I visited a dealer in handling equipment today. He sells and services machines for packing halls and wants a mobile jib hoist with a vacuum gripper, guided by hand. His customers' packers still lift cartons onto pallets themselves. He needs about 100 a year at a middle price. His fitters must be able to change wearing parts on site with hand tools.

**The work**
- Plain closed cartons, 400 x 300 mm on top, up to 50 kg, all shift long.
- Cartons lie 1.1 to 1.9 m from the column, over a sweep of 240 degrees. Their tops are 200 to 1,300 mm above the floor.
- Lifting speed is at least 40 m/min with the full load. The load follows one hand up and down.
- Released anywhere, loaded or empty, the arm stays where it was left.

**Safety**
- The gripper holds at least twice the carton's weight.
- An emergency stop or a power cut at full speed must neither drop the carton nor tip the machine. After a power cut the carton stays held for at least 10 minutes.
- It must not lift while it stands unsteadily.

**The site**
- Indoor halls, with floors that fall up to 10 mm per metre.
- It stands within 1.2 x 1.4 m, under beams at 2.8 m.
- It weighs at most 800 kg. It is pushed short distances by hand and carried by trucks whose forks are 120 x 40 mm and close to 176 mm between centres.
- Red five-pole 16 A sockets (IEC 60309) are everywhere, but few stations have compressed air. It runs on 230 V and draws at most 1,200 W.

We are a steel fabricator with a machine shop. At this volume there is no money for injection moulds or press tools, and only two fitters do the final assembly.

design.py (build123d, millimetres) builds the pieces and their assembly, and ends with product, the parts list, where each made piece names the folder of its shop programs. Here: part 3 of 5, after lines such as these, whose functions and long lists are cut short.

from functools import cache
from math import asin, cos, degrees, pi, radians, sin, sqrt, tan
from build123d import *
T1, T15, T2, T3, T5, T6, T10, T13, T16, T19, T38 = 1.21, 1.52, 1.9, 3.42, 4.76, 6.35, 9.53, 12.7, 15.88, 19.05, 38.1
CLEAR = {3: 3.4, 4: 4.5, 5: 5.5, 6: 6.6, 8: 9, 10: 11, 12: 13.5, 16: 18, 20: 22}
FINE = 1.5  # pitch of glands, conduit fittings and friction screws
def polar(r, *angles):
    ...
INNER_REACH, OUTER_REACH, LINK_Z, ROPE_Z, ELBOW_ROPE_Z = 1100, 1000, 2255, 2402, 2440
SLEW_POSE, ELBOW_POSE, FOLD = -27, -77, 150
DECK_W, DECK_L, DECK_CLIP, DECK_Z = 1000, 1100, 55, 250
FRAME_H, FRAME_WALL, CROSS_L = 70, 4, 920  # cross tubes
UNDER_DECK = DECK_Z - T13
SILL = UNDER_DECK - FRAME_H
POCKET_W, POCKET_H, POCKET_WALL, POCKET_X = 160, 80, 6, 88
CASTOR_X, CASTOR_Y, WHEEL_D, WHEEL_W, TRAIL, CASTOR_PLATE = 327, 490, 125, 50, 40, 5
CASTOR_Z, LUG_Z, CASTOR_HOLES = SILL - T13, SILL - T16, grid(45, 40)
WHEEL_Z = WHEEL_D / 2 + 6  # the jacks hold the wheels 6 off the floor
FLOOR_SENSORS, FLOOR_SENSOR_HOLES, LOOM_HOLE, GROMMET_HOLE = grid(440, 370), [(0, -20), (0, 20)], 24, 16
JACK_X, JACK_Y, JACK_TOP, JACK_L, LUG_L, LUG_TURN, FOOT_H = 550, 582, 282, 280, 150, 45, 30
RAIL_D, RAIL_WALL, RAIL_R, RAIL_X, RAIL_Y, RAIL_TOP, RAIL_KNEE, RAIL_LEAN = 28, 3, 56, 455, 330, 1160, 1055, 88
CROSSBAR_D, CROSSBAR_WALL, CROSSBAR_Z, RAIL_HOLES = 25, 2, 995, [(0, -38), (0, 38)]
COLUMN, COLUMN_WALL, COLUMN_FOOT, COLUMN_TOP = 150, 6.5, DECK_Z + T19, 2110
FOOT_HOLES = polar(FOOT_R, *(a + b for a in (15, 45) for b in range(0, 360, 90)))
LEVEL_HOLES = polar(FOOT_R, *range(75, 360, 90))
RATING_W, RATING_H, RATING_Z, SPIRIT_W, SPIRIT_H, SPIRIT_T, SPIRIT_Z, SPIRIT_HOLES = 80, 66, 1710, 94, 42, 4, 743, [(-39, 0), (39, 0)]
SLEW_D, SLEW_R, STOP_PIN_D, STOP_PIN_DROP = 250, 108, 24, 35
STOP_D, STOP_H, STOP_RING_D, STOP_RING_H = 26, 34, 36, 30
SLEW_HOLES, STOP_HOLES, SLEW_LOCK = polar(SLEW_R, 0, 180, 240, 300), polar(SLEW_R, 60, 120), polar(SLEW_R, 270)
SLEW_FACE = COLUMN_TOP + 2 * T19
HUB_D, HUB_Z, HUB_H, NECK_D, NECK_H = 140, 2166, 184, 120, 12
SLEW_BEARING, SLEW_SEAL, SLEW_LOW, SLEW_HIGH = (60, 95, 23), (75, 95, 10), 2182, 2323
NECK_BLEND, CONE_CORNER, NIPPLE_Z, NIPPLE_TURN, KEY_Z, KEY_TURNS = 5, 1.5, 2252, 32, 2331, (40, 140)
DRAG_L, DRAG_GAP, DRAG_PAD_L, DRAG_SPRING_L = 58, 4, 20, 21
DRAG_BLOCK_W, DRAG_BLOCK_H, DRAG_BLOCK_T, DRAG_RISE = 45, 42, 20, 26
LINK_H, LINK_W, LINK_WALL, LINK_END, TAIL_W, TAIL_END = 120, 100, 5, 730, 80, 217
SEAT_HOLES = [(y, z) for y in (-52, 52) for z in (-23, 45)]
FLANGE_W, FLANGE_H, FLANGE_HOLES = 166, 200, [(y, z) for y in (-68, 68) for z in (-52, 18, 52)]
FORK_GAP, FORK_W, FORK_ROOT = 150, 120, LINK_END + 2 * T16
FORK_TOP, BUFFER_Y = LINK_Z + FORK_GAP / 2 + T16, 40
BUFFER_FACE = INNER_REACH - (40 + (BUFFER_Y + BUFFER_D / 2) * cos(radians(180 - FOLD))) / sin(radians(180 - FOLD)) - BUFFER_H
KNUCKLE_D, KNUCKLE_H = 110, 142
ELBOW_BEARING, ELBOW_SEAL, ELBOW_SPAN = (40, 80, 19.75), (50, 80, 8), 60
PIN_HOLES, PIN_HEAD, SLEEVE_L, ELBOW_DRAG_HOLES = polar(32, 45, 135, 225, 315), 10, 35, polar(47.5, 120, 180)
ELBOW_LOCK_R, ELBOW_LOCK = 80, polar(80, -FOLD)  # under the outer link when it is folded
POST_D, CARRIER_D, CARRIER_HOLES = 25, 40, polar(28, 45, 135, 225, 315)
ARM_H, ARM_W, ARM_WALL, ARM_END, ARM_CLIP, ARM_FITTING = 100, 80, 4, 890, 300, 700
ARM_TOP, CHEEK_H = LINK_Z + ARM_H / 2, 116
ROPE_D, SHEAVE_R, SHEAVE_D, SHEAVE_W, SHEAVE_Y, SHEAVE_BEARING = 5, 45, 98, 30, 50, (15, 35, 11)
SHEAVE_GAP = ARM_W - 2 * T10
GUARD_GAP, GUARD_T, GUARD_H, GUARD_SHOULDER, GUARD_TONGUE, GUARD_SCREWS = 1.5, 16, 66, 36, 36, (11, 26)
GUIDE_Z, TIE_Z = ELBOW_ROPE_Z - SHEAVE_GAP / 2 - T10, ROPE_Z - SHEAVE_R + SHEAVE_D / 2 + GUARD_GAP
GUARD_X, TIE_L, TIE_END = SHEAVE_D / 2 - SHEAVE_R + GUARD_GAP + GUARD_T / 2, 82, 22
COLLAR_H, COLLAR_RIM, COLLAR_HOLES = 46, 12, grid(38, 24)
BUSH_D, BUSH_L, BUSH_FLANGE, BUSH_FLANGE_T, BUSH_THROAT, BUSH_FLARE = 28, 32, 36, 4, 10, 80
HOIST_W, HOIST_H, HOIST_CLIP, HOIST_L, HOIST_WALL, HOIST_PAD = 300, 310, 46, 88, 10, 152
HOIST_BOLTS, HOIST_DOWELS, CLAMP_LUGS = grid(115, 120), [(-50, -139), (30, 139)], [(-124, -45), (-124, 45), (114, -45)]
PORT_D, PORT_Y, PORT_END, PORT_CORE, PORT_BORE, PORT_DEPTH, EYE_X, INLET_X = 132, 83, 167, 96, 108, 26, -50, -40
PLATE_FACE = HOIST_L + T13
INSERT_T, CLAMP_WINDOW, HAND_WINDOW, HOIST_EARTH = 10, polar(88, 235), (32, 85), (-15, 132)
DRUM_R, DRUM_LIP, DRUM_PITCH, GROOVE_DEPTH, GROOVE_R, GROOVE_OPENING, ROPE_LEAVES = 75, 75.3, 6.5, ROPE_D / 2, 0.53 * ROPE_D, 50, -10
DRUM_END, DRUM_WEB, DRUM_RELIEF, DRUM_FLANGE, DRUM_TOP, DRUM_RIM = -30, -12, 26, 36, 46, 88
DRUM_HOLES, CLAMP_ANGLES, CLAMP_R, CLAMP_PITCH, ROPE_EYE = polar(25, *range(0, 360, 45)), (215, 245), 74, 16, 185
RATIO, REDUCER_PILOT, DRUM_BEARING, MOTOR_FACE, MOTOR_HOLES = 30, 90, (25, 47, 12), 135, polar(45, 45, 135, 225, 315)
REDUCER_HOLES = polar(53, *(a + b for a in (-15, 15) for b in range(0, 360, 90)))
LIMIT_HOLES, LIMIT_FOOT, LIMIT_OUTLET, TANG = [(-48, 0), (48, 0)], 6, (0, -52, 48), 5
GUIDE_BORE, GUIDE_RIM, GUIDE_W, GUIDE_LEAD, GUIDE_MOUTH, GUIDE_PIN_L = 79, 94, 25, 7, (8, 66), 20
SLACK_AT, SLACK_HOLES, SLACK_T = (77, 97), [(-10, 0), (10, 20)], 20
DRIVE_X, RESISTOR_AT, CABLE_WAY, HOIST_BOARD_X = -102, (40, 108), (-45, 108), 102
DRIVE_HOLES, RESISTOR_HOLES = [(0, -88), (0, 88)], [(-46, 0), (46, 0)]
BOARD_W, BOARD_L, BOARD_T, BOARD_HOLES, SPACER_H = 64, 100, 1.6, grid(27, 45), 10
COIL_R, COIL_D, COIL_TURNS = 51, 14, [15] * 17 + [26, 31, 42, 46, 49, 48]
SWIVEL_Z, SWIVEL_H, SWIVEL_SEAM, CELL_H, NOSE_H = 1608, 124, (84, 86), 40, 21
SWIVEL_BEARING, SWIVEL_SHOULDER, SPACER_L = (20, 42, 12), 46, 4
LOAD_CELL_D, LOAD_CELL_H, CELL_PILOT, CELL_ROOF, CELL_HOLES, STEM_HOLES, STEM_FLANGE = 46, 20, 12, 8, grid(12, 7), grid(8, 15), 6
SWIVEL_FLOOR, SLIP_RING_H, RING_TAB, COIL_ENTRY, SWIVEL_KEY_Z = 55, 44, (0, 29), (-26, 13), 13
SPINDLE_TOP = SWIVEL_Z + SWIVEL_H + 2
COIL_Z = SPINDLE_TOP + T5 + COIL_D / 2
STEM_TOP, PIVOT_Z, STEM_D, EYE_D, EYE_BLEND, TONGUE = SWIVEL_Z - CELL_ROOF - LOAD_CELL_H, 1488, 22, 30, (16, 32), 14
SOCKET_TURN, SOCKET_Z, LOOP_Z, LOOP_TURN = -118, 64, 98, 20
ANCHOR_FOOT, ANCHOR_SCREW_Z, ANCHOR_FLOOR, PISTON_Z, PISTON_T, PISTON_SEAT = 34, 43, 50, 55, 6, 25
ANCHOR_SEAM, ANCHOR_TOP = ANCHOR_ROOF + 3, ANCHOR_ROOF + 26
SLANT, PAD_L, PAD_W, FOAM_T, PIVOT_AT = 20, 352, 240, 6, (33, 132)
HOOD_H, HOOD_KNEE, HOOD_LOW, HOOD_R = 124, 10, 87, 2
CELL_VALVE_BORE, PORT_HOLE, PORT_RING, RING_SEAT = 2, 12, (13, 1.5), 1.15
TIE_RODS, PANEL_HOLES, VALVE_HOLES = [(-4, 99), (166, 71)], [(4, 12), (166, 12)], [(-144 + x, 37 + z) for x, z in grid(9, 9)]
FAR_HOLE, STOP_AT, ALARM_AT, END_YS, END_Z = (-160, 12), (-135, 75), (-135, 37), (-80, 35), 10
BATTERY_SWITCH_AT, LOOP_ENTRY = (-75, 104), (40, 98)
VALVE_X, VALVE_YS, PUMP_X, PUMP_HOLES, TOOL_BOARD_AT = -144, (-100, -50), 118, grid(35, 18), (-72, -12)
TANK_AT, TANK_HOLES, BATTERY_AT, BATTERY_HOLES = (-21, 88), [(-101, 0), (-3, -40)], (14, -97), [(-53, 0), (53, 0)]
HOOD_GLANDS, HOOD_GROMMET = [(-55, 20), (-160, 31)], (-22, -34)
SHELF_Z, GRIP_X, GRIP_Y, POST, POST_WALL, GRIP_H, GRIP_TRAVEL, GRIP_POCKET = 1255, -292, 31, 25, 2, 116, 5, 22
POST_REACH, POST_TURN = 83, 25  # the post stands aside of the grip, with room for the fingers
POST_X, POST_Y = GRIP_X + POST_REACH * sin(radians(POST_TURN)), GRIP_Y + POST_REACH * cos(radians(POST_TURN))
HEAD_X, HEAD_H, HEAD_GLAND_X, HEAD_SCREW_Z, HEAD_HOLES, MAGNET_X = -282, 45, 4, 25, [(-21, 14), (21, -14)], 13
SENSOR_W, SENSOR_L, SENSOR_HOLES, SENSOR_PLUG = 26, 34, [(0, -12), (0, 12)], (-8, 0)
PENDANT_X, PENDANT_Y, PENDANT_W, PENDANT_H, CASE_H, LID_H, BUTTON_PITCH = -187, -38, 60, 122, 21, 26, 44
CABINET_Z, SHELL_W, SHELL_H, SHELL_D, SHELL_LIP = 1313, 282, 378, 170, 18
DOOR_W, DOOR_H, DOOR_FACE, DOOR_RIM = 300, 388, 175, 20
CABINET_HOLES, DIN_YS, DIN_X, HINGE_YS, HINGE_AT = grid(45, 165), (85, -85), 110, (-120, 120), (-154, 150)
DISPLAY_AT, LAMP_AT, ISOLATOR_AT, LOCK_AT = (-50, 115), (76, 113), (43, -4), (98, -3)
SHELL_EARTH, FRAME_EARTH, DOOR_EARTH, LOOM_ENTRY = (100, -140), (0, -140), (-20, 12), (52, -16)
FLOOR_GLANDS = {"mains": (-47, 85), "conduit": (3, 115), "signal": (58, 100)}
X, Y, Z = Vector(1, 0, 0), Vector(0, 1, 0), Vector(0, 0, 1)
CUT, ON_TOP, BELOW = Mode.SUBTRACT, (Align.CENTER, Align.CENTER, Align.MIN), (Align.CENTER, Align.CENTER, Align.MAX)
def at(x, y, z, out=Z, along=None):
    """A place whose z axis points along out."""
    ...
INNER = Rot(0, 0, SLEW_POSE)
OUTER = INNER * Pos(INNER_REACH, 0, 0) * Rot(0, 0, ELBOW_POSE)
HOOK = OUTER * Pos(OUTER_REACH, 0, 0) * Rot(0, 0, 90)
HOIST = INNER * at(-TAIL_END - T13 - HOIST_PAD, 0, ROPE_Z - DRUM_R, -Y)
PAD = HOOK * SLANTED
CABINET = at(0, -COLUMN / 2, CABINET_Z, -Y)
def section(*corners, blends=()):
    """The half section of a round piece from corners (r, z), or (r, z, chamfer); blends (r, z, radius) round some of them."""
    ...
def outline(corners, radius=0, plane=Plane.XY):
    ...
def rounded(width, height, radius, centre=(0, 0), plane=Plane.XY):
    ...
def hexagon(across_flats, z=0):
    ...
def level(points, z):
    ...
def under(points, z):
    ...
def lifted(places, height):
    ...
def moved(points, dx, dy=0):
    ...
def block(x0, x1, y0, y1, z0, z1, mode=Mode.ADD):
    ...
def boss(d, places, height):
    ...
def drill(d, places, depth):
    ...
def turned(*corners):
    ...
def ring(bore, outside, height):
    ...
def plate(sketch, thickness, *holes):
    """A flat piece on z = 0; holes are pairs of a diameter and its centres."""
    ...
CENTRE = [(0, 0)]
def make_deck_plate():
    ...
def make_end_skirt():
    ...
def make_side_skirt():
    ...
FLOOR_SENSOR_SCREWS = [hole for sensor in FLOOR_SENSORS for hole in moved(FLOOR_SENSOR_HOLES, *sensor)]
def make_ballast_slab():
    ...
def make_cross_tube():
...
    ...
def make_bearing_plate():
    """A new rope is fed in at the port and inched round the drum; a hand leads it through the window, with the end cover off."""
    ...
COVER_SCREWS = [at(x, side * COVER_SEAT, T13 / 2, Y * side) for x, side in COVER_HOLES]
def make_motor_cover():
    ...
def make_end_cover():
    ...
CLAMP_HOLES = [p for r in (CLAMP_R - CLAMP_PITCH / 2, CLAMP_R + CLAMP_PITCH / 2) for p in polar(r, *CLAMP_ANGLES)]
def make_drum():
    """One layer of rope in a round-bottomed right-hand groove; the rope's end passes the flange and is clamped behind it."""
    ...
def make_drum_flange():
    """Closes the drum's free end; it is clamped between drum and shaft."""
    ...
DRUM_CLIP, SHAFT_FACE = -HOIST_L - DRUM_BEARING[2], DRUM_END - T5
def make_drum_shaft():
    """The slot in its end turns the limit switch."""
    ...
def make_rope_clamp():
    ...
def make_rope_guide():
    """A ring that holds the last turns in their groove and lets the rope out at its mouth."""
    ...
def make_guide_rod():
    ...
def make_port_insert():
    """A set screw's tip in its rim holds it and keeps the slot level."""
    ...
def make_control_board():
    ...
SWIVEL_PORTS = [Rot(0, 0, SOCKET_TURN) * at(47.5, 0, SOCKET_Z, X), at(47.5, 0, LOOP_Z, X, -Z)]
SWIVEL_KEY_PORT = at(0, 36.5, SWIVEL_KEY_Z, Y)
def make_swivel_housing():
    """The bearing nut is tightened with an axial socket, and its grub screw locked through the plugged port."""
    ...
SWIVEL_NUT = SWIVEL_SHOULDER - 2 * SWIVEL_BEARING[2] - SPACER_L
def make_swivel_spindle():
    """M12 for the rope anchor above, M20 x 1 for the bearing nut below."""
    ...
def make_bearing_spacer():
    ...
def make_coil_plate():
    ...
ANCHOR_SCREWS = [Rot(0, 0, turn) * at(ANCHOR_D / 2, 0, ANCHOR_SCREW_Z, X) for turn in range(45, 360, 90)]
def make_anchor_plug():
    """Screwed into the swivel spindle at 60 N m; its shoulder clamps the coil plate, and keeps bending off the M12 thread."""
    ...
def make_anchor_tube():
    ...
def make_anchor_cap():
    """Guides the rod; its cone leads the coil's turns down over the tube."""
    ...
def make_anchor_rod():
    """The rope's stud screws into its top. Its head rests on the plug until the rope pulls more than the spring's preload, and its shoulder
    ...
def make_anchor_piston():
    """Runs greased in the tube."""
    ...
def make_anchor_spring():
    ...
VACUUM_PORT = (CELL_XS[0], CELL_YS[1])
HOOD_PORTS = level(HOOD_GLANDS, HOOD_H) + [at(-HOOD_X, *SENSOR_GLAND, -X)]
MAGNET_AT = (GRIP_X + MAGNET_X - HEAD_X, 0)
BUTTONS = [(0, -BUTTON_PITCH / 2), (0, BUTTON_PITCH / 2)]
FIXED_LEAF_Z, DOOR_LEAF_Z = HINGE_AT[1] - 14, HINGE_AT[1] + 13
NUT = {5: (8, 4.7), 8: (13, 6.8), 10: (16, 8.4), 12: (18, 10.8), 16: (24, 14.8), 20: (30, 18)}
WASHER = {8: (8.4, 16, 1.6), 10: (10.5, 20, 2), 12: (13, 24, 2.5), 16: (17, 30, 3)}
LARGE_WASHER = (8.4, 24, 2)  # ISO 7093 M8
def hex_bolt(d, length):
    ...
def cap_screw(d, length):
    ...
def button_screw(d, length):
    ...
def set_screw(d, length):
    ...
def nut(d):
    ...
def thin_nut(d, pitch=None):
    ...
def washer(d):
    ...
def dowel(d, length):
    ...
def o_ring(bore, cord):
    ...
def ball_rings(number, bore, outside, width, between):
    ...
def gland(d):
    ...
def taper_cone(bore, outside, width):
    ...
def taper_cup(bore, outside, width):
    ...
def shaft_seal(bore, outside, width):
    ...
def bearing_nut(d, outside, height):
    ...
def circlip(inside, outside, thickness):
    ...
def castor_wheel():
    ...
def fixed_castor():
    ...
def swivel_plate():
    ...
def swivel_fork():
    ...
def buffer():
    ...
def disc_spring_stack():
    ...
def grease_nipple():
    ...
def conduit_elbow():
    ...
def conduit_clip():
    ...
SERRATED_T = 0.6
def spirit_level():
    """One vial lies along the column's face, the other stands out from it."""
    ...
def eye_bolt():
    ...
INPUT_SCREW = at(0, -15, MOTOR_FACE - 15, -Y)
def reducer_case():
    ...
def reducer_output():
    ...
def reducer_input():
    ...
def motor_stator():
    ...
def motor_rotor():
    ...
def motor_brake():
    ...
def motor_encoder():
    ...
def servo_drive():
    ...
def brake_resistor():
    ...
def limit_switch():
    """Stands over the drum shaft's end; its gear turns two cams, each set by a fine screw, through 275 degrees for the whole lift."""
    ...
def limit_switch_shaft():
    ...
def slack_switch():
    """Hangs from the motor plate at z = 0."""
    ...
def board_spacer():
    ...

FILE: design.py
def coiled_cable():
    steps = 12
    heights = [sum(COIL_TURNS[:k]) + rise * j / steps for k, rise in enumerate(COIL_TURNS) for j in range(steps)] + [sum(COIL_TURNS)]
    points = [Vector(*polar(COIL_R, 90 - 360 * k / steps)[0], z) for k, z in enumerate(heights)]
    with BuildPart() as part:
        with BuildLine() as line:
            Spline(*points)
        with BuildSketch(Plane(points[0], z_dir=line.line % 0)):
            Circle(COIL_D / 2)
        sweep(path=line.line, is_frenet=True)
    return part.part


def rope_stud():
    return turned((0, -22), (6, -22), (6, 16), (5, 18), (5, 64), (3.5, 70), (0, 70))


RING_SCREW = at(0, -16, SLIP_RING_H + 4.5, -Y)


def slip_ring_core():
    with BuildPart() as part:
        revolve(section((10, 1), (14, 1), (14, SLIP_RING_H + 0.2), (16, SLIP_RING_H + 0.2), (16, SLIP_RING_H + 9), (10, SLIP_RING_H + 9)), Axis.Z)
        drill(4, [RING_SCREW], 7)
    return part.part


def slip_ring_case():
    with BuildPart() as part:
        add(ring(28.2, 42, SLIP_RING_H))
        block(-6, 6, 19, 35, 0, 2)
        drill(CLEAR[4], [(*RING_TAB, 2)], 2)
    return part.part


CELL_THREADS = level(CELL_HOLES, LOAD_CELL_H) + under(STEM_HOLES, 0)


def load_cell():
    r, pilot = LOAD_CELL_D / 2, (CELL_PILOT - 0.06) / 2
    with BuildPart() as part:
        revolve(section((0, 4), (CELL_PILOT / 2, 4), (CELL_PILOT / 2, 0), (r, 0, 1), (r, LOAD_CELL_H, 1), (pilot, LOAD_CELL_H), (pilot, LOAD_CELL_H + 3, 0.5), (0, LOAD_CELL_H + 3)), Axis.Z)
        drill(5, CELL_THREADS, 10)
    return part.part


def round_socket():
    return turned((0, -7), (6, -7), (6, 0), (9, 0), (9, 4), (7, 4), (7, 8, 0.5), (4, 8), (4, 2), (0, 2))


def lead_plug():
    return turned((0, -5), (4, -5), (4, 0), (5, 0), (5, 52, 1.5), (0, 52))


FOOT_T = 3


def floor_sensor():
    with BuildPart() as part:
        add(plate(rounded(20, 52, 4), FOOT_T, (CLEAR[4], FLOOR_SENSOR_HOLES)))
        extrude(rounded(32, 26, 3), 20)
        boss(18, [(0, 0, 20)], 6)
    return part.part


def grommet():
    """For sheet 1.5 thick, whose face is at z = 0."""
    r = GROMMET_HOLE / 2
    return turned((5, -T15 - 2), (r + 1.2, -T15 - 2, 1), (r + 1.2, -T15), (r, -T15), (r, 0), (r + 2.5, 0), (r + 2.5, 2, 1), (5, 2))


def vacuum_pump():
    """Two heads at each end of the motor."""
    with BuildPart() as part:
        add(plate(rounded(84, 234, 5), FOOT_T, (CLEAR[4], PUMP_HOLES)))
        for side in (-1, 1):
            extrude(rounded(84, 82, 5, (0, side * 76)), 68)
        boss(60, [at(0, -35, 35, Y)], 70)
        boss(13, [at(-54, -62, 36, X)], 12)
    return part.part


def vacuum_reservoir():
    (end, _), (middle, side) = TANK_HOLES
    with BuildPart() as part:
        revolve(section((0, -93), (30, -93, 3), (30, 93, 3), (0, 93)).moved(at(0, 0, 43, X)), Axis((0, 0, 43), X))
        boss(7, [at(-105, -18, 39, X)], 12)
        for x in (end + 21, middle):
            block(x - 10, x + 10, -10, 10, 0, 16)
        block(end - 6, end + 21, -8, 8, 0, FOOT_T)
        block(middle - 10, middle + 10, side - 6, 0, 0, FOOT_T)
        drill(CLEAR[4], level(TANK_HOLES, FOOT_T), FOOT_T)
    return part.part


def buffer_battery():
    with BuildPart() as part:
        add(plate(rounded(116, 20, 3), FOOT_T, (CLEAR[4], BATTERY_HOLES)))
        extrude(rounded(96, 42, 3), 58)
    return part.part


def cell_valve():
    with BuildPart() as part:
        extrude(hexagon(11), 2)
        boss(8, [(0, 0, -5)], 5)
        drill(CELL_VALVE_BORE, [(0, 0, 2)], 7)
    return part.part


def valve_block():
    with BuildPart() as part:
        block(-20, 20, -PAD_W / 2, -8, 0, 36)
        boss(22, [(0, -22, 36)], 30)
        boss(13, [at(20, -76, 24, X)], 12)
        boss(7, [at(-8, -8, 24, Y)], 12)
        drill(CLEAR[4], level([(0, y) for y in VALVE_YS], 36), 36)
        drill(8, level([(0, y) for y in VALVE_YS], 36), 4)
        drill(4, [at(x - VALVE_X, -PAD_W / 2, z - T19, -Y) for x, z in VALVE_HOLES], 10)
        drill(PORT_HOLE, [at(VACUUM_PORT[0] - VALVE_X, VACUUM_PORT[1], 0, -Z)], 24)
    return part.part


HAND_SENSOR_L = 45


def hand_sensor():
    return turned((0, 0), (4, 0, 0.5), (4, HAND_SENSOR_L - 6), (3, HAND_SENSOR_L - 6), (3, HAND_SENSOR_L), (0, HAND_SENSOR_L))


def vacuum_gauge():
    with BuildPart() as part:
        revolve(section((0, -9), (6, -9), (6, 0), (9, 0), (9, 10), (0, 10)), Axis.Z)
        boss(26, [at(0, -10, 20, Y)], 20)
        boss(10, [at(-24, 0, 14, X)], 18)
        drill(21, [at(0, -10, 20, -Y)], 1.5)
    return part.part


def panel_part(hole, bezel, depth, *head):
    """A round device for a panel hole, threaded behind its bezel; head gives the corners of what stands in front."""
    return turned((0, -depth), (hole / 2 - 1.5, -depth), (hole / 2 - 1.5, -14), (hole / 2, -14), (hole / 2, 0), (bezel / 2, 0), *head)


def panel_nut(d):
    return plate(hexagon(d + 6), 5, (d, CENTRE))


def stop_button():
    return panel_part(22, 30, 40, (15, 8), (9, 8), (9, 16), (20, 16), (20, 23), (15, 28), (0, 29))


def push_button():
    return panel_part(16, 22, 26, (11, 2, 0.5), (8, 2), (8, 3, 0.5), (0, 3))


def vacuum_alarm():
    return panel_part(22, 30, 40, (15, 6), (13, 6), (13, 14, 2), (0, 14))


def battery_switch():
    with BuildPart() as part:
        add(panel_part(22, 30, 40, (15, 8, 1), (0, 8)))
        extrude(rounded(8, 26, 3), 22)
    return part.part


LEGEND_T = 1


def legend_plate():
    return plate(rounded(30, 44, 3, (0, -7)), LEGEND_T, (22.5, CENTRE))


def pilot_lamp():
    return panel_part(22, 30, 42, (15, 7), (12, 8), (11, 14), (6, 17), (0, 18))


def isolator_plate():
    with BuildPart() as part:
        add(panel_part(22, 30, 42, (15, 4), (0, 4)))
        extrude(rounded(65, 65, 4), 8)
    return part.part


def isolator_knob():
    with BuildPart() as part:
        revolve(section((0, 0), (29, 0), (28, 14, 2), (0, 14)), Axis.Z)
        extrude(rounded(13, 56, 5), 30)
    return part.part


def display():
    """A 96 x 48 panel meter, held by the catch on each side."""
    with BuildPart() as part:
        extrude(rounded(96, 48, 2), 6)
        extrude(rounded(76, 26, 1, (0, 4), Plane.XY.offset(6)), -1, mode=CUT)
        extrude(rounded(90, 8, 1, (0, -17)), 6.6)
        block(-45.8, 45.8, -22.3, 22.3, -40, 0)
        for side in (-1, 1):
            extrude(outline([(side * 45.8, -T15), (side * 46.5, -T15), (side * 45.8, -T15 - 8)], plane=Plane.XZ), 6, both=True)
    return part.part


def lock_case():
    with BuildPart() as part:
        extrude(rounded(28, 88, 13), 7)
        boss(22, [(0, 0, -12)], 12)
        drill(12.1, [(0, 0, 7)], 19)
        drill(18.1, [(0, 0, 7)], 3)
        extrude(outline([(0, 0), (0, -2), (9, -2), (9, 9), (-2, 9), (-2, 0)], plane=Plane.XY.offset(4)), -3, mode=CUT)
    return part.part


def lock_barrel():
    with BuildPart() as part:
        revolve(section((0, -12.1), (6, -12.1), (6, 4.05), (9, 4.05), (9, 8), (0, 8)), Axis.Z)
        block(0, 8.4, -2, 2, 1.2, 4.05)
        block(-4, 4, -4, 4, -15.1, -12.1)
        block(-0.8, 0.8, -5, 5, 5, 8, CUT)
        drill(5, [at(0, 0, -15.1, -Z)], 10)
    return part.part


def lock_cam():
    """Its ramps draw the door onto the gasket."""
    with BuildPart() as part:
        extrude(rounded(41.5, 18, 2, (10.75, 0), Plane.XY.offset(-15.1)), 3)
        lip = SHELL_D - T15 - DOOR_FACE
        extrude(outline([(-9, -12.1), (9, -12.1), (9, lip - 2.5), (3, lip), (-3, lip), (-9, lip - 2.5)], plane=Plane.YZ.offset(23)), 8.5)
        extrude(outline([(28, lip), (31.5, lip - 2.5), (31.5, lip)], plane=Plane.XZ), 9, both=True, mode=CUT)
        block(-4.05, 4.05, -4.05, 4.05, -15.1, -12.1, CUT)
    return part.part


def hinge_leaf(fixed):
    """The pin's axis is y; both leaves have their outer face in the plane x = 0."""
    thickness, reach = (-SHELL_W / 2 - HINGE_AT[0], -22) if fixed else (-DOOR_W / 2 - HINGE_AT[0], 21)
    own, other = ([(-20, -8), (8, 20)], [(-8, 8)]) if fixed else ([(-7.9, 7.9)], [(-20, -7.9), (7.9, 20)])
    holes = [at(0, y, (FIXED_LEAF_Z if fixed else DOOR_LEAF_Z) - HINGE_AT[1], -X) for y in (-12, 12)]
    with BuildPart() as part:
        block(0, thickness, -20, 20, 0, reach)
        for start, end in other:
            drill(8.4, [at(0, end, 0, Y)], end - start)
        for start, end in own:
            boss(8, [at(0, start, 0, Y)], end - start)
        if fixed:
            boss(4, [at(0, -8, 0, Y)], 16)
        else:
            drill(4.1, [at(0, 8, 0, Y)], 16)
        with Locations(*holes):
            CounterSinkHole(CLEAR[4] / 2, 4.48, counter_sink_angle=90)
    return part.part


def din_rail():
    """EN 60715, 35 x 7.5."""
    half = [(0, 0), (13.5, 0), (13.5, 6.5), (17.5, 6.5), (17.5, 7.5), (12.5, 7.5), (12.5, 1), (0, 1)]
    with BuildPart() as part:
        extrude(outline(half[1:-1] + [(-y, z) for y, z in half[-2:0:-1]], plane=Plane.YZ), DIN_X + 10, both=True)
        drill(CLEAR[5], level([(-DIN_X, 0), (DIN_X, 0)], 1), 1)
    return part.part


def din_device(width, height, depth):
    with BuildPart() as part:
        block(-width / 2, width / 2, -height / 2, height / 2, 4, 0.7 * depth)
        block(-width / 2, width / 2, -22.5, 22.5, 4, depth)
        block(-width / 2, width / 2, -17.5, 17.5, 6.5, 7.5, CUT)
        block(-width / 2, width / 2, -17, 17, 4, 6.5, CUT)
    return part.part


def carton():
    with BuildPart() as part:
        block(-80, 80, -60, 60, -140, 0)
        block(-77, 77, -57, 57, -137, -3, CUT)
    return part.part


# ---------------------------------------------------------------- assembly

placed = {}  # copy's name: its body, its place and its standard, if it has one


def on(body, name, shape, frame=Location(), places=(Location(),)):
    """The copies of a piece on one body, noted for the lists in product."""
    for place in places:
        placed[f"{name}-{len(all_of(name)) + 1}"] = (body, frame * place, shape.label)
    return [frame * place * shape for place in places]


def each(bodies, name, shape, places, offset=Location()):
    """One copy on each of several bodies."""
    return [copy for body, place in zip(bodies, places) for copy in on(body, name, shape, place * offset)]


def all_of(*names):
    return [copy for name in names for copy in ([name] if name in placed else [c for c in placed if c.rpartition("-")[0] == name])]


def behind(places, depth):
    return [place * at(0, 0, -depth, -Z) for place in places]


WORLD, FLIP = Location(), Rot(180, 0, 0)
CORNERS = [(-1, -1), (1, -1), (-1, 1), (1, 1)]
CASTORS = [Pos(i * CASTOR_X, j * CASTOR_Y, 0) for i, j in CORNERS]
WHEELS = [castor * at(0, TRAIL * (k > 1), WHEEL_Z, X) for k, castor in enumerate(CASTORS)]
JACKS = [Pos(i * JACK_X, j * JACK_Y, 0) * Rot(0, 0, j * (90 - i * (90 - LUG_TURN))) for i, j in CORNERS]
JACK_BODIES, WHEEL_BODIES, FORK_BODIES = [f"jack {k}" for k in (1, 2, 3, 4)], [f"wheel {k}" for k in (1, 2, 3, 4)], ["castor 3", "castor 4"]
RAIL_FEET = [Pos(side * RAIL_X, RAIL_Y, DECK_Z) for side in (-1, 1)]
SLAB = Pos(0, 0, UNDER_DECK - T38)
FLOOR_SENSOR_AT = [SLAB * at(x, y, 0, -Z, X * -x) for x, y in FLOOR_SENSORS]
SLAB_HOLDERS = [SLAB * at(x / 2, y / 2, 0, -Z, Vector(-x, -y, 0)) for x, y in FLOOR_SENSORS]
ELBOW = INNER * Pos(INNER_REACH, 0, 0)
CARRIER = ELBOW * Rot(0, 0, ELBOW_POSE / 2)
DRAG_BLOCK = at(0, HUB_D / 2 + DRAG_GAP, SLEW_FACE + DRAG_RISE, Y)
DRAG_NUTS = lifted([DRAG_BLOCK], DRAG_BLOCK_T) + [ELBOW * place for place in under(ELBOW_DRAG_HOLES, LINK_Z - FORK_GAP / 2 - T16)]
DRAGS = lifted([DRAG_BLOCK], -DRAG_GAP) + lifted(DRAG_NUTS[1:], (KNUCKLE_H - FORK_GAP) / 2 - T16)
DRAG_BODIES = ["frame", "inner link", "inner link"]
LINKS = ["inner link", "outer link"]
SHEAVES = [CARRIER * Pos(0, y, ELBOW_ROPE_Z) for _, y in AXLE_HOLES] + [OUTER * at(OUTER_REACH - SHEAVE_R, 0, ROPE_Z - SHEAVE_R, Y)]
SHEAVE_BODIES, AXLE_BODIES = ["sheave 1", "sheave 2", "tip sheave"], ["sheave carrier", "sheave carrier", "outer link"]
LINK_AXIS, ARM_AXIS, TIP = INNER * Pos(0, 0, LINK_Z), OUTER * Pos(0, 0, LINK_Z), OUTER * Pos(OUTER_REACH, 0, 0)
GUIDE_AT = ROPE_LEAVES - DRUM_PITCH / 2
LIMIT_SWITCH = HOIST * at(0, 0, -PLATE_FACE, -Z)
SLACK_SWITCH = HOIST * Pos(*SLACK_AT, HOIST_L)
HOIST_ELBOW = HOIST * at(INLET_X, HOIST_H / 2, 0, Y, Z)
COVERS = [HOIST * Pos(0, 0, HOIST_L), HOIST * at(0, 0, -HOIST_L, -Z)]
SWIVEL, ANCHOR = HOOK * Pos(0, 0, SWIVEL_Z), HOOK * Pos(0, 0, SPINDLE_TOP)
PIVOT = HOOK * at(0, 0, PIVOT_Z, Y)
SLIP_RING_AT = SWIVEL * Pos(0, 0, SWIVEL_FLOOR)
PENDANT = HOOK * at(PENDANT_X, PENDANT_Y, SHELF_Z + PENDANT_H / 2, -X, -Y)
LID = PENDANT * Pos(0, 0, CASE_H + LID_H) * Rot(0, 180, 0)
GRIP, GRIP_WASHERS = HOOK * Pos(GRIP_X, GRIP_Y, SHELF_Z), ["lower washer", "upper washer"]
GRIP_POST = HOOK * Pos(POST_X, POST_Y, SHELF_Z) * Rot(0, 0, -POST_TURN)
HAND_SENSOR, SHIELD = GRIP_POST * at(0, -POST / 2 - 5, GRIP_H / 2, Y), GRIP_POST * at(0, -POST / 2, 0, -Y)

HEAD = HOOK * Pos(HEAD_X, GRIP_Y, SHELF_Z + GRIP_H + T5)
DOOR = CABINET * Pos(0, 0, DOOR_FACE)
LOCK = DOOR * Pos(*LOCK_AT, 0)
EARTH_STUDS = [CABINET * Pos(*SHELL_EARTH, 0), DOOR * at(*DOOR_EARTH, 0, -Z)]
EARTH_SCREWS = [CABINET * Pos(*FRAME_EARTH, T15), HOIST * Pos(*HOIST_EARTH, PLATE_FACE)]
EARTH_PADS = lifted(EARTH_STUDS, T15) + EARTH_SCREWS
EARTH_LUGS, EARTH_BODIES = lifted(EARTH_PADS, SERRATED_T), ["frame", "door", "frame", "inner link"]
COIL_ELBOW = HOOK * Pos(*COIL_ENTRY, SPINDLE_TOP + T5) * Rot(0, 0, 45)
LOOP_START, LOOP_END = SWIVEL * SWIVEL_PORTS[1] * Rot(0, 0, LOOP_TURN), PAD * at(LOOP_ENTRY[0], PAD_W / 2 + T2, LOOP_ENTRY[1], Y)
GROMMETS = [PAD * Pos(*HOOD_GROMMET, HOOD_H), CABINET * Pos(*LOOM_ENTRY, T15)]
CABLE_HOLDERS = [DOOR * at(-85, 36, -T15, -Z), CABINET * at(T15 - SHELL_W / 2, 0, 92, X, Z)]
FLOOR = CABINET * at(0, -SHELL_H / 2, 0, -Y)
FLOOR_AT = {kind: FLOOR * Pos(x, depth, 0) for kind, (x, depth) in FLOOR_GLANDS.items()}
DIN_DEVICES = {"Breaker": (-80, 0, 36, 82, 72), "Mains filter": (-35, 0, 45, 90, 70), "Power supply": (20, 0, 56, 120, 112), "Contactor": (76, 0, 45, 78, 86),
               "Safety relay": (-78, 1, 45, 100, 112), "Terminal block": (20, 1, 100, 52, 48), "Tilt switch": (88, 1, 22.5, 80, 70)}  # x, rail, width, height, depth
DIN_AT = {name: CABINET * Pos(x, DIN_YS[rail], T15) for name, (x, rail, *_) in DIN_DEVICES.items()}
BOARDS = [HOIST * Pos(HOIST_BOARD_X, 0, PLATE_FACE), PAD * Pos(*TOOL_BOARD_AT, T19), HEAD * Pos(*MAGNET_AT, 0)]
SPACERS = [[board * place for place in level(holes, 0)] for board, holes in zip(BOARDS, (BOARD_HOLES, BOARD_HOLES, SENSOR_HOLES))]
TOOL_GLANDS = [PAD * place for place in HOOD_PORTS]
HEAD_GLAND = HEAD * Pos(HEAD_GLAND_X, 0, HEAD_H)
END_GLAND = ARM_AXIS * at(ARM_END + T5, 0, END_GLAND_Z, X)

if __name__ == "__main__":
    rings_6202, rings_6004, rings_6005 = ball_rings(6202, *SHEAVE_BEARING, 21.4), ball_rings(6004, *SWIVEL_BEARING, 27), ball_rings(6005, *DRUM_BEARING, 32)
    slew_bearings = [Pos(0, 0, SLEW_LOW), Pos(0, 0, SLEW_HIGH) * FLIP]
    elbow_bearings = [Pos(0, 0, LINK_Z - ELBOW_SPAN), Pos(0, 0, LINK_Z + ELBOW_SPAN) * FLIP]
    swivel_bearings = level(CENTRE, SWIVEL_NUT) + level(CENTRE, SWIVEL_SHOULDER - SWIVEL_BEARING[2])
    flange_bolts = [at(FORK_ROOT, y, z, X) for y, z in FLANGE_HOLES]
    panel_screws = [at(x, -PAD_W / 2 - T2, z, -Y) for x, z in TIE_RODS + PANEL_HOLES + VALVE_HOLES] + [at(x, PAD_W / 2 + T2, z, Y) for x, z in TIE_RODS + PANEL_HOLES + [FAR_HOLE]]
    hinges = [Pos(HINGE_AT[0], y, HINGE_AT[1]) for y in HINGE_YS]
    buttons = [at(x, y, 0, -Z) for x, y in BUTTONS]
    stop_place, alarm_place, switch_place = (at(x, PAD_W / 2 + T2, z, Y) for x, z in (STOP_AT, ALARM_AT, BATTERY_SWITCH_AT))
    tip_bolts = behind(SHEAVES[2:], TIP_AXLE_L / 2) + lifted(SHEAVES[2:], TIP_AXLE_L / 2)
    loop_elbows = [LOOP_START, COIL_ELBOW, LOOP_END]
    assembly = Compound(children=[
        *on("frame", "Deck plate", make_deck_plate(), Pos(0, 0, UNDER_DECK)),  # Deck plate
        *on("frame", "Ballast slab", make_ballast_slab(), SLAB),  # Ballast slab
        *on("frame", "End skirt", make_end_skirt(), Pos(0, 0, SILL), [Rot(0, 0, 180), WORLD]),  # End skirt
        *on("frame", "Side skirt", make_side_skirt(), WORLD, [at(side * DECK_W / 2, 0, SILL + FRAME_H / 2, X * -side) for side in (-1, 1)]),  # Side skirt
        *on("frame", "Cross tube", make_cross_tube(), WORLD, level([(0, -CASTOR_Y), (0, CASTOR_Y)], SILL + FRAME_H / 2)),  # Cross tube
        *on("frame", "Fork pocket", make_fork_pocket(), WORLD, [at(side * POCKET_X, 0, SILL - POCKET_H / 2, Z, Y) for side in (-1, 1)]),  # Fork pocket
        *on("frame", "Castor pad", make_castor_pad(), WORLD, lifted(CASTORS, CASTOR_Z)),  # Castor pad
        *on("frame", "Jack lug", make_jack_lug(), WORLD, lifted(JACKS, LUG_Z)),  # Jack lug
        *on("frame", "Jack weld nut", nut(20), WORLD, behind(JACKS, -LUG_Z)),  # Jack weld nut
        *each(JACK_BODIES, "Jack screw", hex_bolt(20, JACK_L), lifted(JACKS, JACK_TOP)),  # Jack screw
        *each(JACK_BODIES, "Jack lock nut", nut(20), lifted(JACKS, SILL)),  # Jack lock nut
        *each(JACK_BODIES, "Foot nut", thin_nut(20), lifted(JACKS, FOOT_H)),  # Foot nut
        *each(JACK_BODIES, "Jack foot", make_jack_foot(), JACKS),  # Jack foot
        *on("frame", "Fixed castor", fixed_castor(), WORLD, CASTORS[:2]),  # Fixed castor
        *each(WHEEL_BODIES[:2], "Front wheel", castor_wheel(), WHEELS[:2]),  # Front wheel
        *on("frame", "Castor plate", swivel_plate(), WORLD, CASTORS[2:]),  # Castor plate
        *each(FORK_BODIES, "Castor fork", swivel_fork(), CASTORS[2:]),  # Castor fork
        *each(WHEEL_BODIES[2:], "Rear wheel", castor_wheel(), WHEELS[2:]),  # Rear wheel
        *on("frame", "Castor bolt", hex_bolt(10, 16), WORLD, [c * p for c in CASTORS for p in under(CASTOR_HOLES, CASTOR_Z - CASTOR_PLATE)]),  # Castor bolt
        *on("frame", "Floor sensor", floor_sensor(), WORLD, FLOOR_SENSOR_AT),  # Floor sensor
        *on("frame", "Floor sensor screw", cap_screw(4, 10), SLAB, under(FLOOR_SENSOR_SCREWS, -FOOT_T)),  # Floor sensor screw
        *on("frame", "Push rail", make_push_rail()),  # Push rail
        *on("frame", "Crossbar", make_crossbar(), Pos(0, RAIL_Y, CROSSBAR_Z)),  # Crossbar
        *on("frame", "Rail foot", make_rail_foot(), WORLD, RAIL_FEET),  # Rail foot
        *on("frame", "Rail bolt", hex_bolt(10, 20), WORLD, [foot * p for foot in RAIL_FEET for p in level(RAIL_HOLES, T10)]),  # Rail bolt

        *on("frame", "Foot flange", make_foot_flange(), Pos(0, 0, DECK_Z)),  # Foot flange
        *on("frame", "Column", make_column()),  # Column
        *on("frame", "Gusset", make_gusset(), WORLD, [Rot(0, 0, a) * at(COLUMN / 2, T10 / 2, COLUMN_FOOT, -Y) for a in range(0, 360, 90)]),  # Gusset
        *on("frame", "Foot washer", washer(16), WORLD, level(FOOT_HOLES, COLUMN_FOOT)),  # Foot washer
        *on("frame", "Foot bolt", hex_bolt(16, 65), WORLD, level(FOOT_HOLES, COLUMN_FOOT + WASHER[16][2])),  # Foot bolt
        *on("frame", "Levelling screw", hex_bolt(16, 55), WORLD, level(LEVEL_HOLES, DECK_Z + 55)),  # Levelling screw
        *on("frame", "Levelling nut", nut(16), WORLD, level(LEVEL_HOLES, COLUMN_FOOT)),  # Levelling nut
        *on("frame", "Rating plate", make_rating_plate(), RATING_AT),  # Rating plate
        *on("frame", "Plate screw", button_screw(3, 6), WORLD, lifted(RATING_SCREWS, T1)),  # Plate screw
        *on("frame", "Spirit level", spirit_level(), SPIRIT_AT),  # Spirit level
        *on("frame", "Level screw", button_screw(4, 10), WORLD, lifted(SPIRIT_SCREWS, SPIRIT_T)),  # Level screw
        *on("frame", "Slew flange", make_slew_flange(), WORLD, level(CENTRE, COLUMN_TOP) + level(CENTRE, COLUMN_TOP + T19)),  # Slew flange
        *on("frame", "Slew spindle", make_slew_spindle(), Pos(0, 0, SLEW_FACE)),  # Slew spindle
        *on("frame", "Friction block", make_friction_block(), DRAG_BLOCK),  # Friction block
        *on("frame", "Slew bolt", hex_bolt(12, 55), WORLD, level(SLEW_HOLES, SLEW_FACE)),  # Slew bolt
        *on("frame", "Stop sleeve", make_stop_sleeve(), WORLD, level(STOP_HOLES, SLEW_FACE)),  # Stop sleeve
        *on("frame", "Stop ring", ring(STOP_D - 1, STOP_RING_D, STOP_RING_H), WORLD, level(STOP_HOLES, SLEW_FACE)),  # Stop ring
        *on("frame", "Stop bolt", hex_bolt(12, 90), WORLD, level(STOP_HOLES, SLEW_FACE + STOP_H)),  # Stop bolt
        *on("frame", "Slew bolt nut", nut(12), WORLD, under(SLEW_HOLES + STOP_HOLES, COLUMN_TOP)),  # Slew bolt nut
        *on("frame", "Slew lock weld nut", nut(12), WORLD, under(SLEW_LOCK, COLUMN_TOP)),  # Slew lock weld nut
        *on("frame", "Slew lock nut", thin_nut(12), WORLD, under(SLEW_LOCK, COLUMN_TOP - NUT[12][1])),  # Slew lock nut
        *on("frame", "Slew lock screw", hex_bolt(12, 80), WORLD, under(SLEW_LOCK, SLEW_FACE - 80)),  # Slew lock screw
        *on("frame", "Slew bearing cone", taper_cone(*SLEW_BEARING), WORLD, slew_bearings),  # Slew bearing cone
        *on("frame", "Slew bearing nut", bearing_nut(60, 80, 13), Pos(0, 0, SLEW_HIGH)),  # Slew bearing nut

        *on("inner link", "Slew bearing cup", taper_cup(*SLEW_BEARING), INNER, slew_bearings),  # Slew bearing cup
        *on("inner link", "Slew seal", shaft_seal(*SLEW_SEAL), INNER * Pos(0, 0, SLEW_LOW - SLEW_SEAL[2] - 1)),  # Slew seal
        *on("inner link", "Slew hub", make_slew_hub(), INNER * Pos(0, 0, HUB_Z)),  # Slew hub
        *on("inner link", "Key port plug", set_screw(8, 10), INNER * Pos(0, 0, HUB_Z), lifted(KEY_PORTS, -0.3)),  # Key port plug
        *on("inner link", "Hub cap", make_hub_cap(), INNER * Pos(0, 0, HUB_Z + HUB_H)),  # Hub cap
        *on("inner link", "Cap ring", o_ring(*CAP_RING), INNER * Pos(0, 0, HUB_Z + HUB_H + sum(CAP_GROOVE[1:]) / 2)),  # Cap ring
        *on("inner link", "Stop pin", make_stop_pin(), LINK_AXIS * Pos(SLEW_R, 0, -LINK_H / 2 - STOP_PIN_DROP)),  # Stop pin
        *on("inner link", "Inner tube", make_inner_tube(), LINK_AXIS),  # Inner tube
        *on("inner link", "Tail tube", make_tail_tube(), LINK_AXIS * Rot(0, 0, 180)),  # Tail tube
        *on("inner link", "Hoist seat", make_hoist_seat(), LINK_AXIS * at(-TAIL_END - T13, 0, 0, X)),  # Hoist seat
        *on("inner link", "Link flange", make_link_flange(), LINK_AXIS, [at(LINK_END, 0, 0, X), at(LINK_END + T16, 0, 0, X)]),  # Link flange
        *on("inner link", "Flange bolt", hex_bolt(12, 50), LINK_AXIS, flange_bolts),  # Flange bolt
        *on("inner link", "Flange nut", nut(12), LINK_AXIS, behind(flange_bolts, 2 * T16)),  # Flange nut
        *on("inner link", "Fork web", make_fork_web(), LINK_AXIS * Pos(FORK_ROOT, 0, 0)),  # Fork web
        *on("inner link", "Lower fork plate", make_lower_fork_plate(), ELBOW * Pos(0, 0, LINK_Z - FORK_GAP / 2 - T16)),  # Lower fork plate
        *on("inner link", "Upper fork plate", make_upper_fork_plate(), ELBOW * Pos(0, 0, FORK_TOP - T16)),  # Upper fork plate
        *on("inner link", "Buffer plate", make_buffer_plate(), LINK_AXIS * at(BUFFER_FACE - T13, 0, 0, X)),  # Buffer plate
        *on("inner link", "Buffer", buffer(), LINK_AXIS, [at(BUFFER_FACE, y, 0, X) for y in (-BUFFER_Y, BUFFER_Y)]),  # Buffer
        *each(DRAG_BODIES, "Friction pad", make_friction_pad(), DRAGS),  # Friction pad
        *each(DRAG_BODIES, "Friction spring", disc_spring_stack(), lifted(DRAGS, DRAG_PAD_L)),  # Friction spring
        *each(DRAG_BODIES, "Friction screw", make_friction_screw(), lifted(DRAGS, DRAG_GAP)),  # Friction screw
        *each(DRAG_BODIES, "Friction nut", thin_nut(20, FINE), DRAG_NUTS),  # Friction nut
        *each(LINKS, "Grease nipple", grease_nipple(), [INNER * Pos(0, 0, HUB_Z) * SLEW_NIPPLE, OUTER * at(-KNUCKLE_D / 2, 0, NIPPLE_Z, -X)]),  # Grease nipple
        *on("inner link", "Elbow pin", make_elbow_pin(), ELBOW * Pos(0, 0, FORK_TOP)),  # Elbow pin
        *on("inner link", "Elbow sleeve", make_elbow_sleeve(), ELBOW * Pos(0, 0, FORK_TOP + PIN_NUT)),  # Elbow sleeve
        *on("inner link", "Elbow bearing nut", bearing_nut(40, 58, 11), ELBOW * Pos(0, 0, FORK_TOP + PIN_NUT) * FLIP),  # Elbow bearing nut
        *on("inner link", "Elbow bearing cone", taper_cone(*ELBOW_BEARING), ELBOW, elbow_bearings),  # Elbow bearing cone
        *on("inner link", "Pin screw", cap_screw(8, 25), ELBOW, level(PIN_HOLES, FORK_TOP + PIN_HEAD)),  # Pin screw
        *on("inner link", "Elbow lock nut", thin_nut(16), ELBOW, under(ELBOW_LOCK, LINK_Z - FORK_GAP / 2 - T16)),  # Elbow lock nut
        *on("inner link", "Elbow lock screw", hex_bolt(16, 65), ELBOW, under(ELBOW_LOCK, LINK_Z - FORK_GAP / 2 - 65)),  # Elbow lock screw
        *on("inner link", "Shaft circlip", circlip(23.9, 30, 1.2), ELBOW * Pos(0, 0, FORK_TOP + POST_GROOVE)),  # Shaft circlip
        *on("sheave carrier", "Carrier hub", make_carrier_hub(), CARRIER * Pos(0, 0, FORK_TOP + PIN_HEAD)),  # Carrier hub
        *on("sheave carrier", "Guide plate", make_guide_plate(), CARRIER * Pos(0, 0, GUIDE_Z)),  # Guide plate
        *on("sheave carrier", "Carrier screw", cap_screw(6, 18), CARRIER, level(CARRIER_HOLES, GUIDE_Z + T10)),  # Carrier screw
        *on("sheave carrier", "Keeper plate", make_keeper_plate(), CARRIER * Pos(0, 0, ELBOW_ROPE_Z + SHEAVE_GAP / 2)),  # Keeper plate
        *on("sheave carrier", "Sheave axle", make_sheave_axle(), WORLD, lifted(SHEAVES[:2], -SHEAVE_GAP / 2)),  # Sheave axle
        *on("outer link", "Tip axle", make_tip_axle(), SHEAVES[2] * Pos(0, 0, -TIP_AXLE_L / 2)),  # Tip axle
        *each(AXLE_BODIES + ["outer link"], "Sheave spacer", make_sheave_spacer(), lifted(SHEAVES, SHEAVE_BEARING[2] / 2) + behind(SHEAVES[2:], SHEAVE_BEARING[2] / 2)),  # Sheave spacer
        *each(AXLE_BODIES, "Sheave bearing inner", rings_6202[0], lifted(SHEAVES, -SHEAVE_BEARING[2] / 2)),  # Sheave bearing inner
        *each(SHEAVE_BODIES, "Sheave bearing outer", rings_6202[1], lifted(SHEAVES, -SHEAVE_BEARING[2] / 2)),  # Sheave bearing outer
        *each(SHEAVE_BODIES, "Sheave", make_sheave(), SHEAVES),  # Sheave
        *each(SHEAVE_BODIES, "Sheave circlip", circlip(31, 37, 1.5), lifted(SHEAVES, SHEAVE_BEARING[2] / 2)),  # Sheave circlip
        *on("sheave carrier", "Axle screw", button_screw(8, 25), WORLD, behind(SHEAVES[:2], SHEAVE_GAP / 2 + T10)),  # Axle screw
        *on("sheave carrier", "Keeper screw with thread lock", button_screw(8, 20), WORLD, lifted(SHEAVES[:2], SHEAVE_GAP / 2 + T5)),  # Keeper screw with thread lock
        *on("outer link", "Tip axle washer", ring(*LARGE_WASHER), WORLD, tip_bolts),  # Tip axle washer
        *on("outer link", "Tip axle bolt", hex_bolt(8, 16), WORLD, lifted(tip_bolts, LARGE_WASHER[2])),  # Tip axle bolt

        *on("outer link", "Elbow hub", make_elbow_hub(), ARM_AXIS * Pos(0, 0, -KNUCKLE_H / 2)),  # Elbow hub
        *on("outer link", "Elbow bearing cup", taper_cup(*ELBOW_BEARING), OUTER, elbow_bearings),  # Elbow bearing cup
        *on("outer link", "Elbow seal", shaft_seal(*ELBOW_SEAL), OUTER, lifted(elbow_bearings, -10)),  # Elbow seal
        *on("outer link", "Outer tube", make_outer_tube(), ARM_AXIS),  # Outer tube
        *on("outer link", "End cap", make_end_cap(), ARM_AXIS * at(ARM_END, 0, 0, X)),  # End cap
        *on("outer link", "Cheek", make_cheek(), TIP, [at(0, y, ARM_TOP, -Y) for y in (-SHEAVE_GAP / 2, ARM_W / 2)]),  # Cheek
        *on("outer link", "Tie plate", make_tie_plate(), TIP * Pos(0, 0, TIE_Z)),  # Tie plate
        *on("outer link", "Rope guard", make_rope_guard(), TIP * at(GUARD_X - GUARD_T / 2, 0, TIE_Z, X)),  # Rope guard
        *on("outer link", "Guard screw", button_screw(5, 20), TIP, [at(GUARD_X, side * ARM_W / 2, TIE_Z - drop, Y * side) for side in (-1, 1) for drop in GUARD_SCREWS]),  # Guard screw
        *on("outer link", "Collar plate", make_collar_plate(), TIP * Pos(0, 0, ARM_TOP - T6)),  # Collar plate
        *on("outer link", "Tip collar", make_tip_collar(), TIP * Pos(0, 0, ARM_TOP - T6 - COLLAR_H)),  # Tip collar
        *on("outer link", "Rope bush", make_rope_bush(), TIP * Pos(0, 0, ARM_TOP - T6 - BUSH_FLANGE_T)),  # Rope bush
        *on("outer link", "Collar screw", cap_screw(5, 18), TIP, under(COLLAR_HOLES, ARM_TOP - T6 - COLLAR_RIM)),  # Collar screw
        *on("outer link", "Coiled cable", coiled_cable(), HOOK * Pos(0, 0, COIL_Z)),  # Coiled cable

        *on("inner link", "Hoist body", make_hoist_body(), HOIST),  # Hoist body
        *on("inner link", "Seat screw", cap_screw(10, 30), LINK_AXIS, [at(-TAIL_END, y, z, X) for y, z in SEAT_HOLES]),  # Seat screw
        *on("inner link", "Motor plate", make_motor_plate(), HOIST * Pos(0, 0, HOIST_L)),  # Motor plate
        *on("inner link", "Bearing plate", make_bearing_plate(), HOIST * Pos(0, 0, -PLATE_FACE)),  # Bearing plate
        *on("inner link", "Plate dowel", dowel(6, 20), HOIST, level(HOIST_DOWELS, HOIST_L - 11) + under(HOIST_DOWELS, 11 - HOIST_L)),  # Plate dowel
        *on("inner link", "End plate screw", cap_screw(8, 30), HOIST, level(HOIST_BOLTS, PLATE_FACE) + under(HOIST_BOLTS, -PLATE_FACE)),  # End plate screw
        *on("inner link", "Reducer case", reducer_case(), HOIST),  # Reducer case
        *on("drum", "Reducer output", reducer_output(), HOIST),  # Reducer output
        *on("rotor", "Reducer input", reducer_input(), HOIST),  # Reducer input
        *on("rotor", "Input set screw", set_screw(5, 5), HOIST * INPUT_SCREW * Pos(0, 0, -0.5)),  # Input set screw
        *on("inner link", "Reducer screw", cap_screw(6, 20), HOIST, level(REDUCER_HOLES, PLATE_FACE + 8)),  # Reducer screw
        *on("inner link", "Motor stator", motor_stator(), HOIST * Pos(0, 0, MOTOR_FACE)),  # Motor stator
        *on("rotor", "Motor rotor", motor_rotor(), HOIST * Pos(0, 0, MOTOR_FACE)),  # Motor rotor
        *on("inner link", "Motor brake", motor_brake(), HOIST * Pos(0, 0, MOTOR_FACE + 100)),  # Motor brake
        *on("inner link", "Motor encoder", motor_encoder(), HOIST * Pos(0, 0, MOTOR_FACE + 130)),  # Motor encoder
        *on("inner link", "Motor screw", cap_screw(6, 20), HOIST, level(MOTOR_HOLES, MOTOR_FACE + 10)),  # Motor screw
        *on("drum", "Drum", make_drum(), HOIST),  # Drum
        *on("drum", "Drum shaft", make_drum_shaft(), HOIST),  # Drum shaft
        *on("drum", "Drum flange", make_drum_flange(), HOIST * Pos(0, 0, SHAFT_FACE)),  # Drum flange
        *on("drum", "Drum screw", cap_screw(6, 45), HOIST, under(DRUM_HOLES, SHAFT_FACE - 10)),  # Drum screw
        *on("drum", "Rope clamp", make_rope_clamp(), HOIST, [Rot(0, 0, a) * Pos(CLAMP_R, 0, DRUM_TOP) for a in CLAMP_ANGLES]),  # Rope clamp
        *on("drum", "Clamp screw", cap_screw(5, 16), HOIST, level(CLAMP_HOLES, DRUM_TOP + 8)),  # Clamp screw
        *on("drum", "Drum bearing inner", rings_6005[0], HOIST * at(0, 0, -HOIST_L, -Z)),  # Drum bearing inner
        *on("inner link", "Drum bearing outer", rings_6005[1], HOIST * at(0, 0, -HOIST_L, -Z)),  # Drum bearing outer
        *on("drum", "Shaft circlip", circlip(23.9, 30, 1.2), HOIST * at(0, 0, DRUM_CLIP, -Z)),  # Shaft circlip
        *on("inner link", "Guide rod", make_guide_rod(), HOIST, level(ROD_HOLES, HOIST_L)),  # Guide rod
        *on("inner link", "Rod screw", cap_screw(6, 25), HOIST, level(ROD_HOLES, PLATE_FACE)),  # Rod screw
        *on("rope guide", "Rope guide", make_rope_guide(), HOIST * Pos(0, 0, GUIDE_AT - GUIDE_LEAD)),  # Rope guide
        *on("rope guide", "Guide pin", dowel(3, GUIDE_PIN_L), HOIST * at(0, GROOVE_DEPTH - DRUM_R - 0.6, GUIDE_AT, -Y)),  # Guide pin
        *on("inner link", "Limit switch", limit_switch(), LIMIT_SWITCH),  # Limit switch
        *on("drum", "Limit switch shaft", limit_switch_shaft(), LIMIT_SWITCH),  # Limit switch shaft
        *on("inner link", "Limit switch screw", cap_screw(5, 16), LIMIT_SWITCH, level(LIMIT_HOLES, LIMIT_FOOT)),  # Limit switch screw
        *on("inner link", "Slack rope switch", slack_switch(), SLACK_SWITCH),  # Slack rope switch
        *on("inner link", "Switch screw", cap_screw(4, 30), SLACK_SWITCH, under(SLACK_HOLES, -SLACK_T)),  # Switch screw
        *on("inner link", "Servo drive", servo_drive(), HOIST * Pos(DRIVE_X, 0, PLATE_FACE)),  # Servo drive
        *on("inner link", "Brake resistor", brake_resistor(), HOIST * Pos(*RESISTOR_AT, PLATE_FACE)),  # Brake resistor
        *on("inner link", "Drive screw with thread lock", cap_screw(5, 12), HOIST, level(moved(DRIVE_HOLES, DRIVE_X), PLATE_FACE + 3) + level(moved(RESISTOR_HOLES, *RESISTOR_AT), PLATE_FACE + 2)),  # Drive screw with thread lock
        *each(["inner link", "tool"], "Control board", make_control_board(), lifted(BOARDS[:2], SPACER_H)),  # Control board
        *each(["inner link"] * 4 + ["tool"] * 6, "Board spacer", board_spacer(), sum(SPACERS, [])),  # Board spacer
        *each(["inner link"] * 4 + ["tool"] * 6, "Board screw", button_screw(3, 6), lifted(sum(SPACERS, []), SPACER_H + BOARD_T)),  # Board screw
        *on("inner link", "Port insert", make_port_insert(), HOIST * at(PORT_END - PORT_DEPTH, PORT_Y, 0, X, -Z)),  # Port insert
        *on("inner link", "Insert set screw", set_screw(5, 16), HOIST * PORT_SCREW),  # Insert set screw
        *on("inner link", "Eye bolt", eye_bolt(), HOIST * at(EYE_X, -HOIST_H / 2, 0, -Y)),  # Eye bolt
        *on("inner link", "Motor cover", make_motor_cover(), COVERS[0]),  # Motor cover
        *on("inner link", "End cover", make_end_cover(), COVERS[1]),  # End cover
        *on("inner link", "Cover screw", button_screw(4, 10), WORLD, [end * screw for end in COVERS for screw in COVER_SCREWS]),  # Cover screw
        *on("inner link", "Conduit elbow", conduit_elbow(), WORLD, [HOIST_ELBOW] + [LINK_AXIS * place for place in INNER_FITTINGS]),  # Conduit elbow

        *on("outer link", "Conduit elbow", conduit_elbow(), ARM_AXIS * OUTER_FITTING),  # Conduit elbow
        *each(["frame"] * 3 + LINKS, "Conduit clip", conduit_clip(), clips := COLUMN_CLIP_AT + [LINK_AXIS * INNER_CLIP, ARM_AXIS * OUTER_CLIP]),  # Conduit clip
        *each(["frame"] * 3 + LINKS, "Clip screw", button_screw(4, 10), lifted(clips, 4)),  # Clip screw
        *on("outer link", "Coil gland", gland(20), END_GLAND),  # Coil gland

        *on("hook", "Swivel spindle", make_swivel_spindle(), SWIVEL),  # Swivel spindle
        *on("hook", "Coil plate", make_coil_plate(), ANCHOR),  # Coil plate
        *on("hook", "Anchor plug", make_anchor_plug(), ANCHOR),  # Anchor plug
        *on("hook", "Anchor tube", make_anchor_tube(), ANCHOR),  # Anchor tube
        *on("hook", "Anchor cap", make_anchor_cap(), ANCHOR),  # Anchor cap
        *on("hook", "Anchor screw", button_screw(6, 12), ANCHOR, ANCHOR_SCREWS),  # Anchor screw
        *on("hook", "Anchor spring", make_anchor_spring(), ANCHOR * Pos(0, 0, PISTON_Z + PISTON_T)),  # Anchor spring
        *on("rope end", "Anchor rod", make_anchor_rod(), ANCHOR),  # Anchor rod
        *on("rope end", "Anchor piston", make_anchor_piston(), ANCHOR * Pos(0, 0, PISTON_Z)),  # Anchor piston
        *on("rope end", "Rope stud", rope_stud(), ANCHOR * Pos(0, 0, ANCHOR_TOP)),  # Rope stud
        *on("rope end", "Stud nut", nut(12), ANCHOR * Pos(0, 0, ANCHOR_TOP)),  # Stud nut
        *on("hook", "Slip ring core", slip_ring_core(), SLIP_RING_AT),  # Slip ring core
        *on("hook", "Ring set screw", set_screw(4, 6), SLIP_RING_AT * RING_SCREW * Pos(0, 0, -0.02)),  # Ring set screw
        *on("hook", "Swivel bearing inner", rings_6004[0], SWIVEL, swivel_bearings),  # Swivel bearing inner
        *on("hook", "Bearing spacer", make_bearing_spacer(), SWIVEL * Pos(0, 0, SWIVEL_NUT + SWIVEL_BEARING[2])),  # Bearing spacer
        *on("hook", "Swivel nut", bearing_nut(20, 32, 9), SWIVEL * Pos(0, 0, SWIVEL_NUT) * FLIP),  # Swivel nut
        *on("swivel", "Swivel bearing outer", rings_6004[1], SWIVEL, swivel_bearings),  # Swivel bearing outer
        *on("swivel", "Swivel housing", make_swivel_housing(), SWIVEL),  # Swivel housing
        *on("swivel", "Key port plug", set_screw(8, 10), SWIVEL, lifted([SWIVEL_KEY_PORT], -0.3)),  # Key port plug
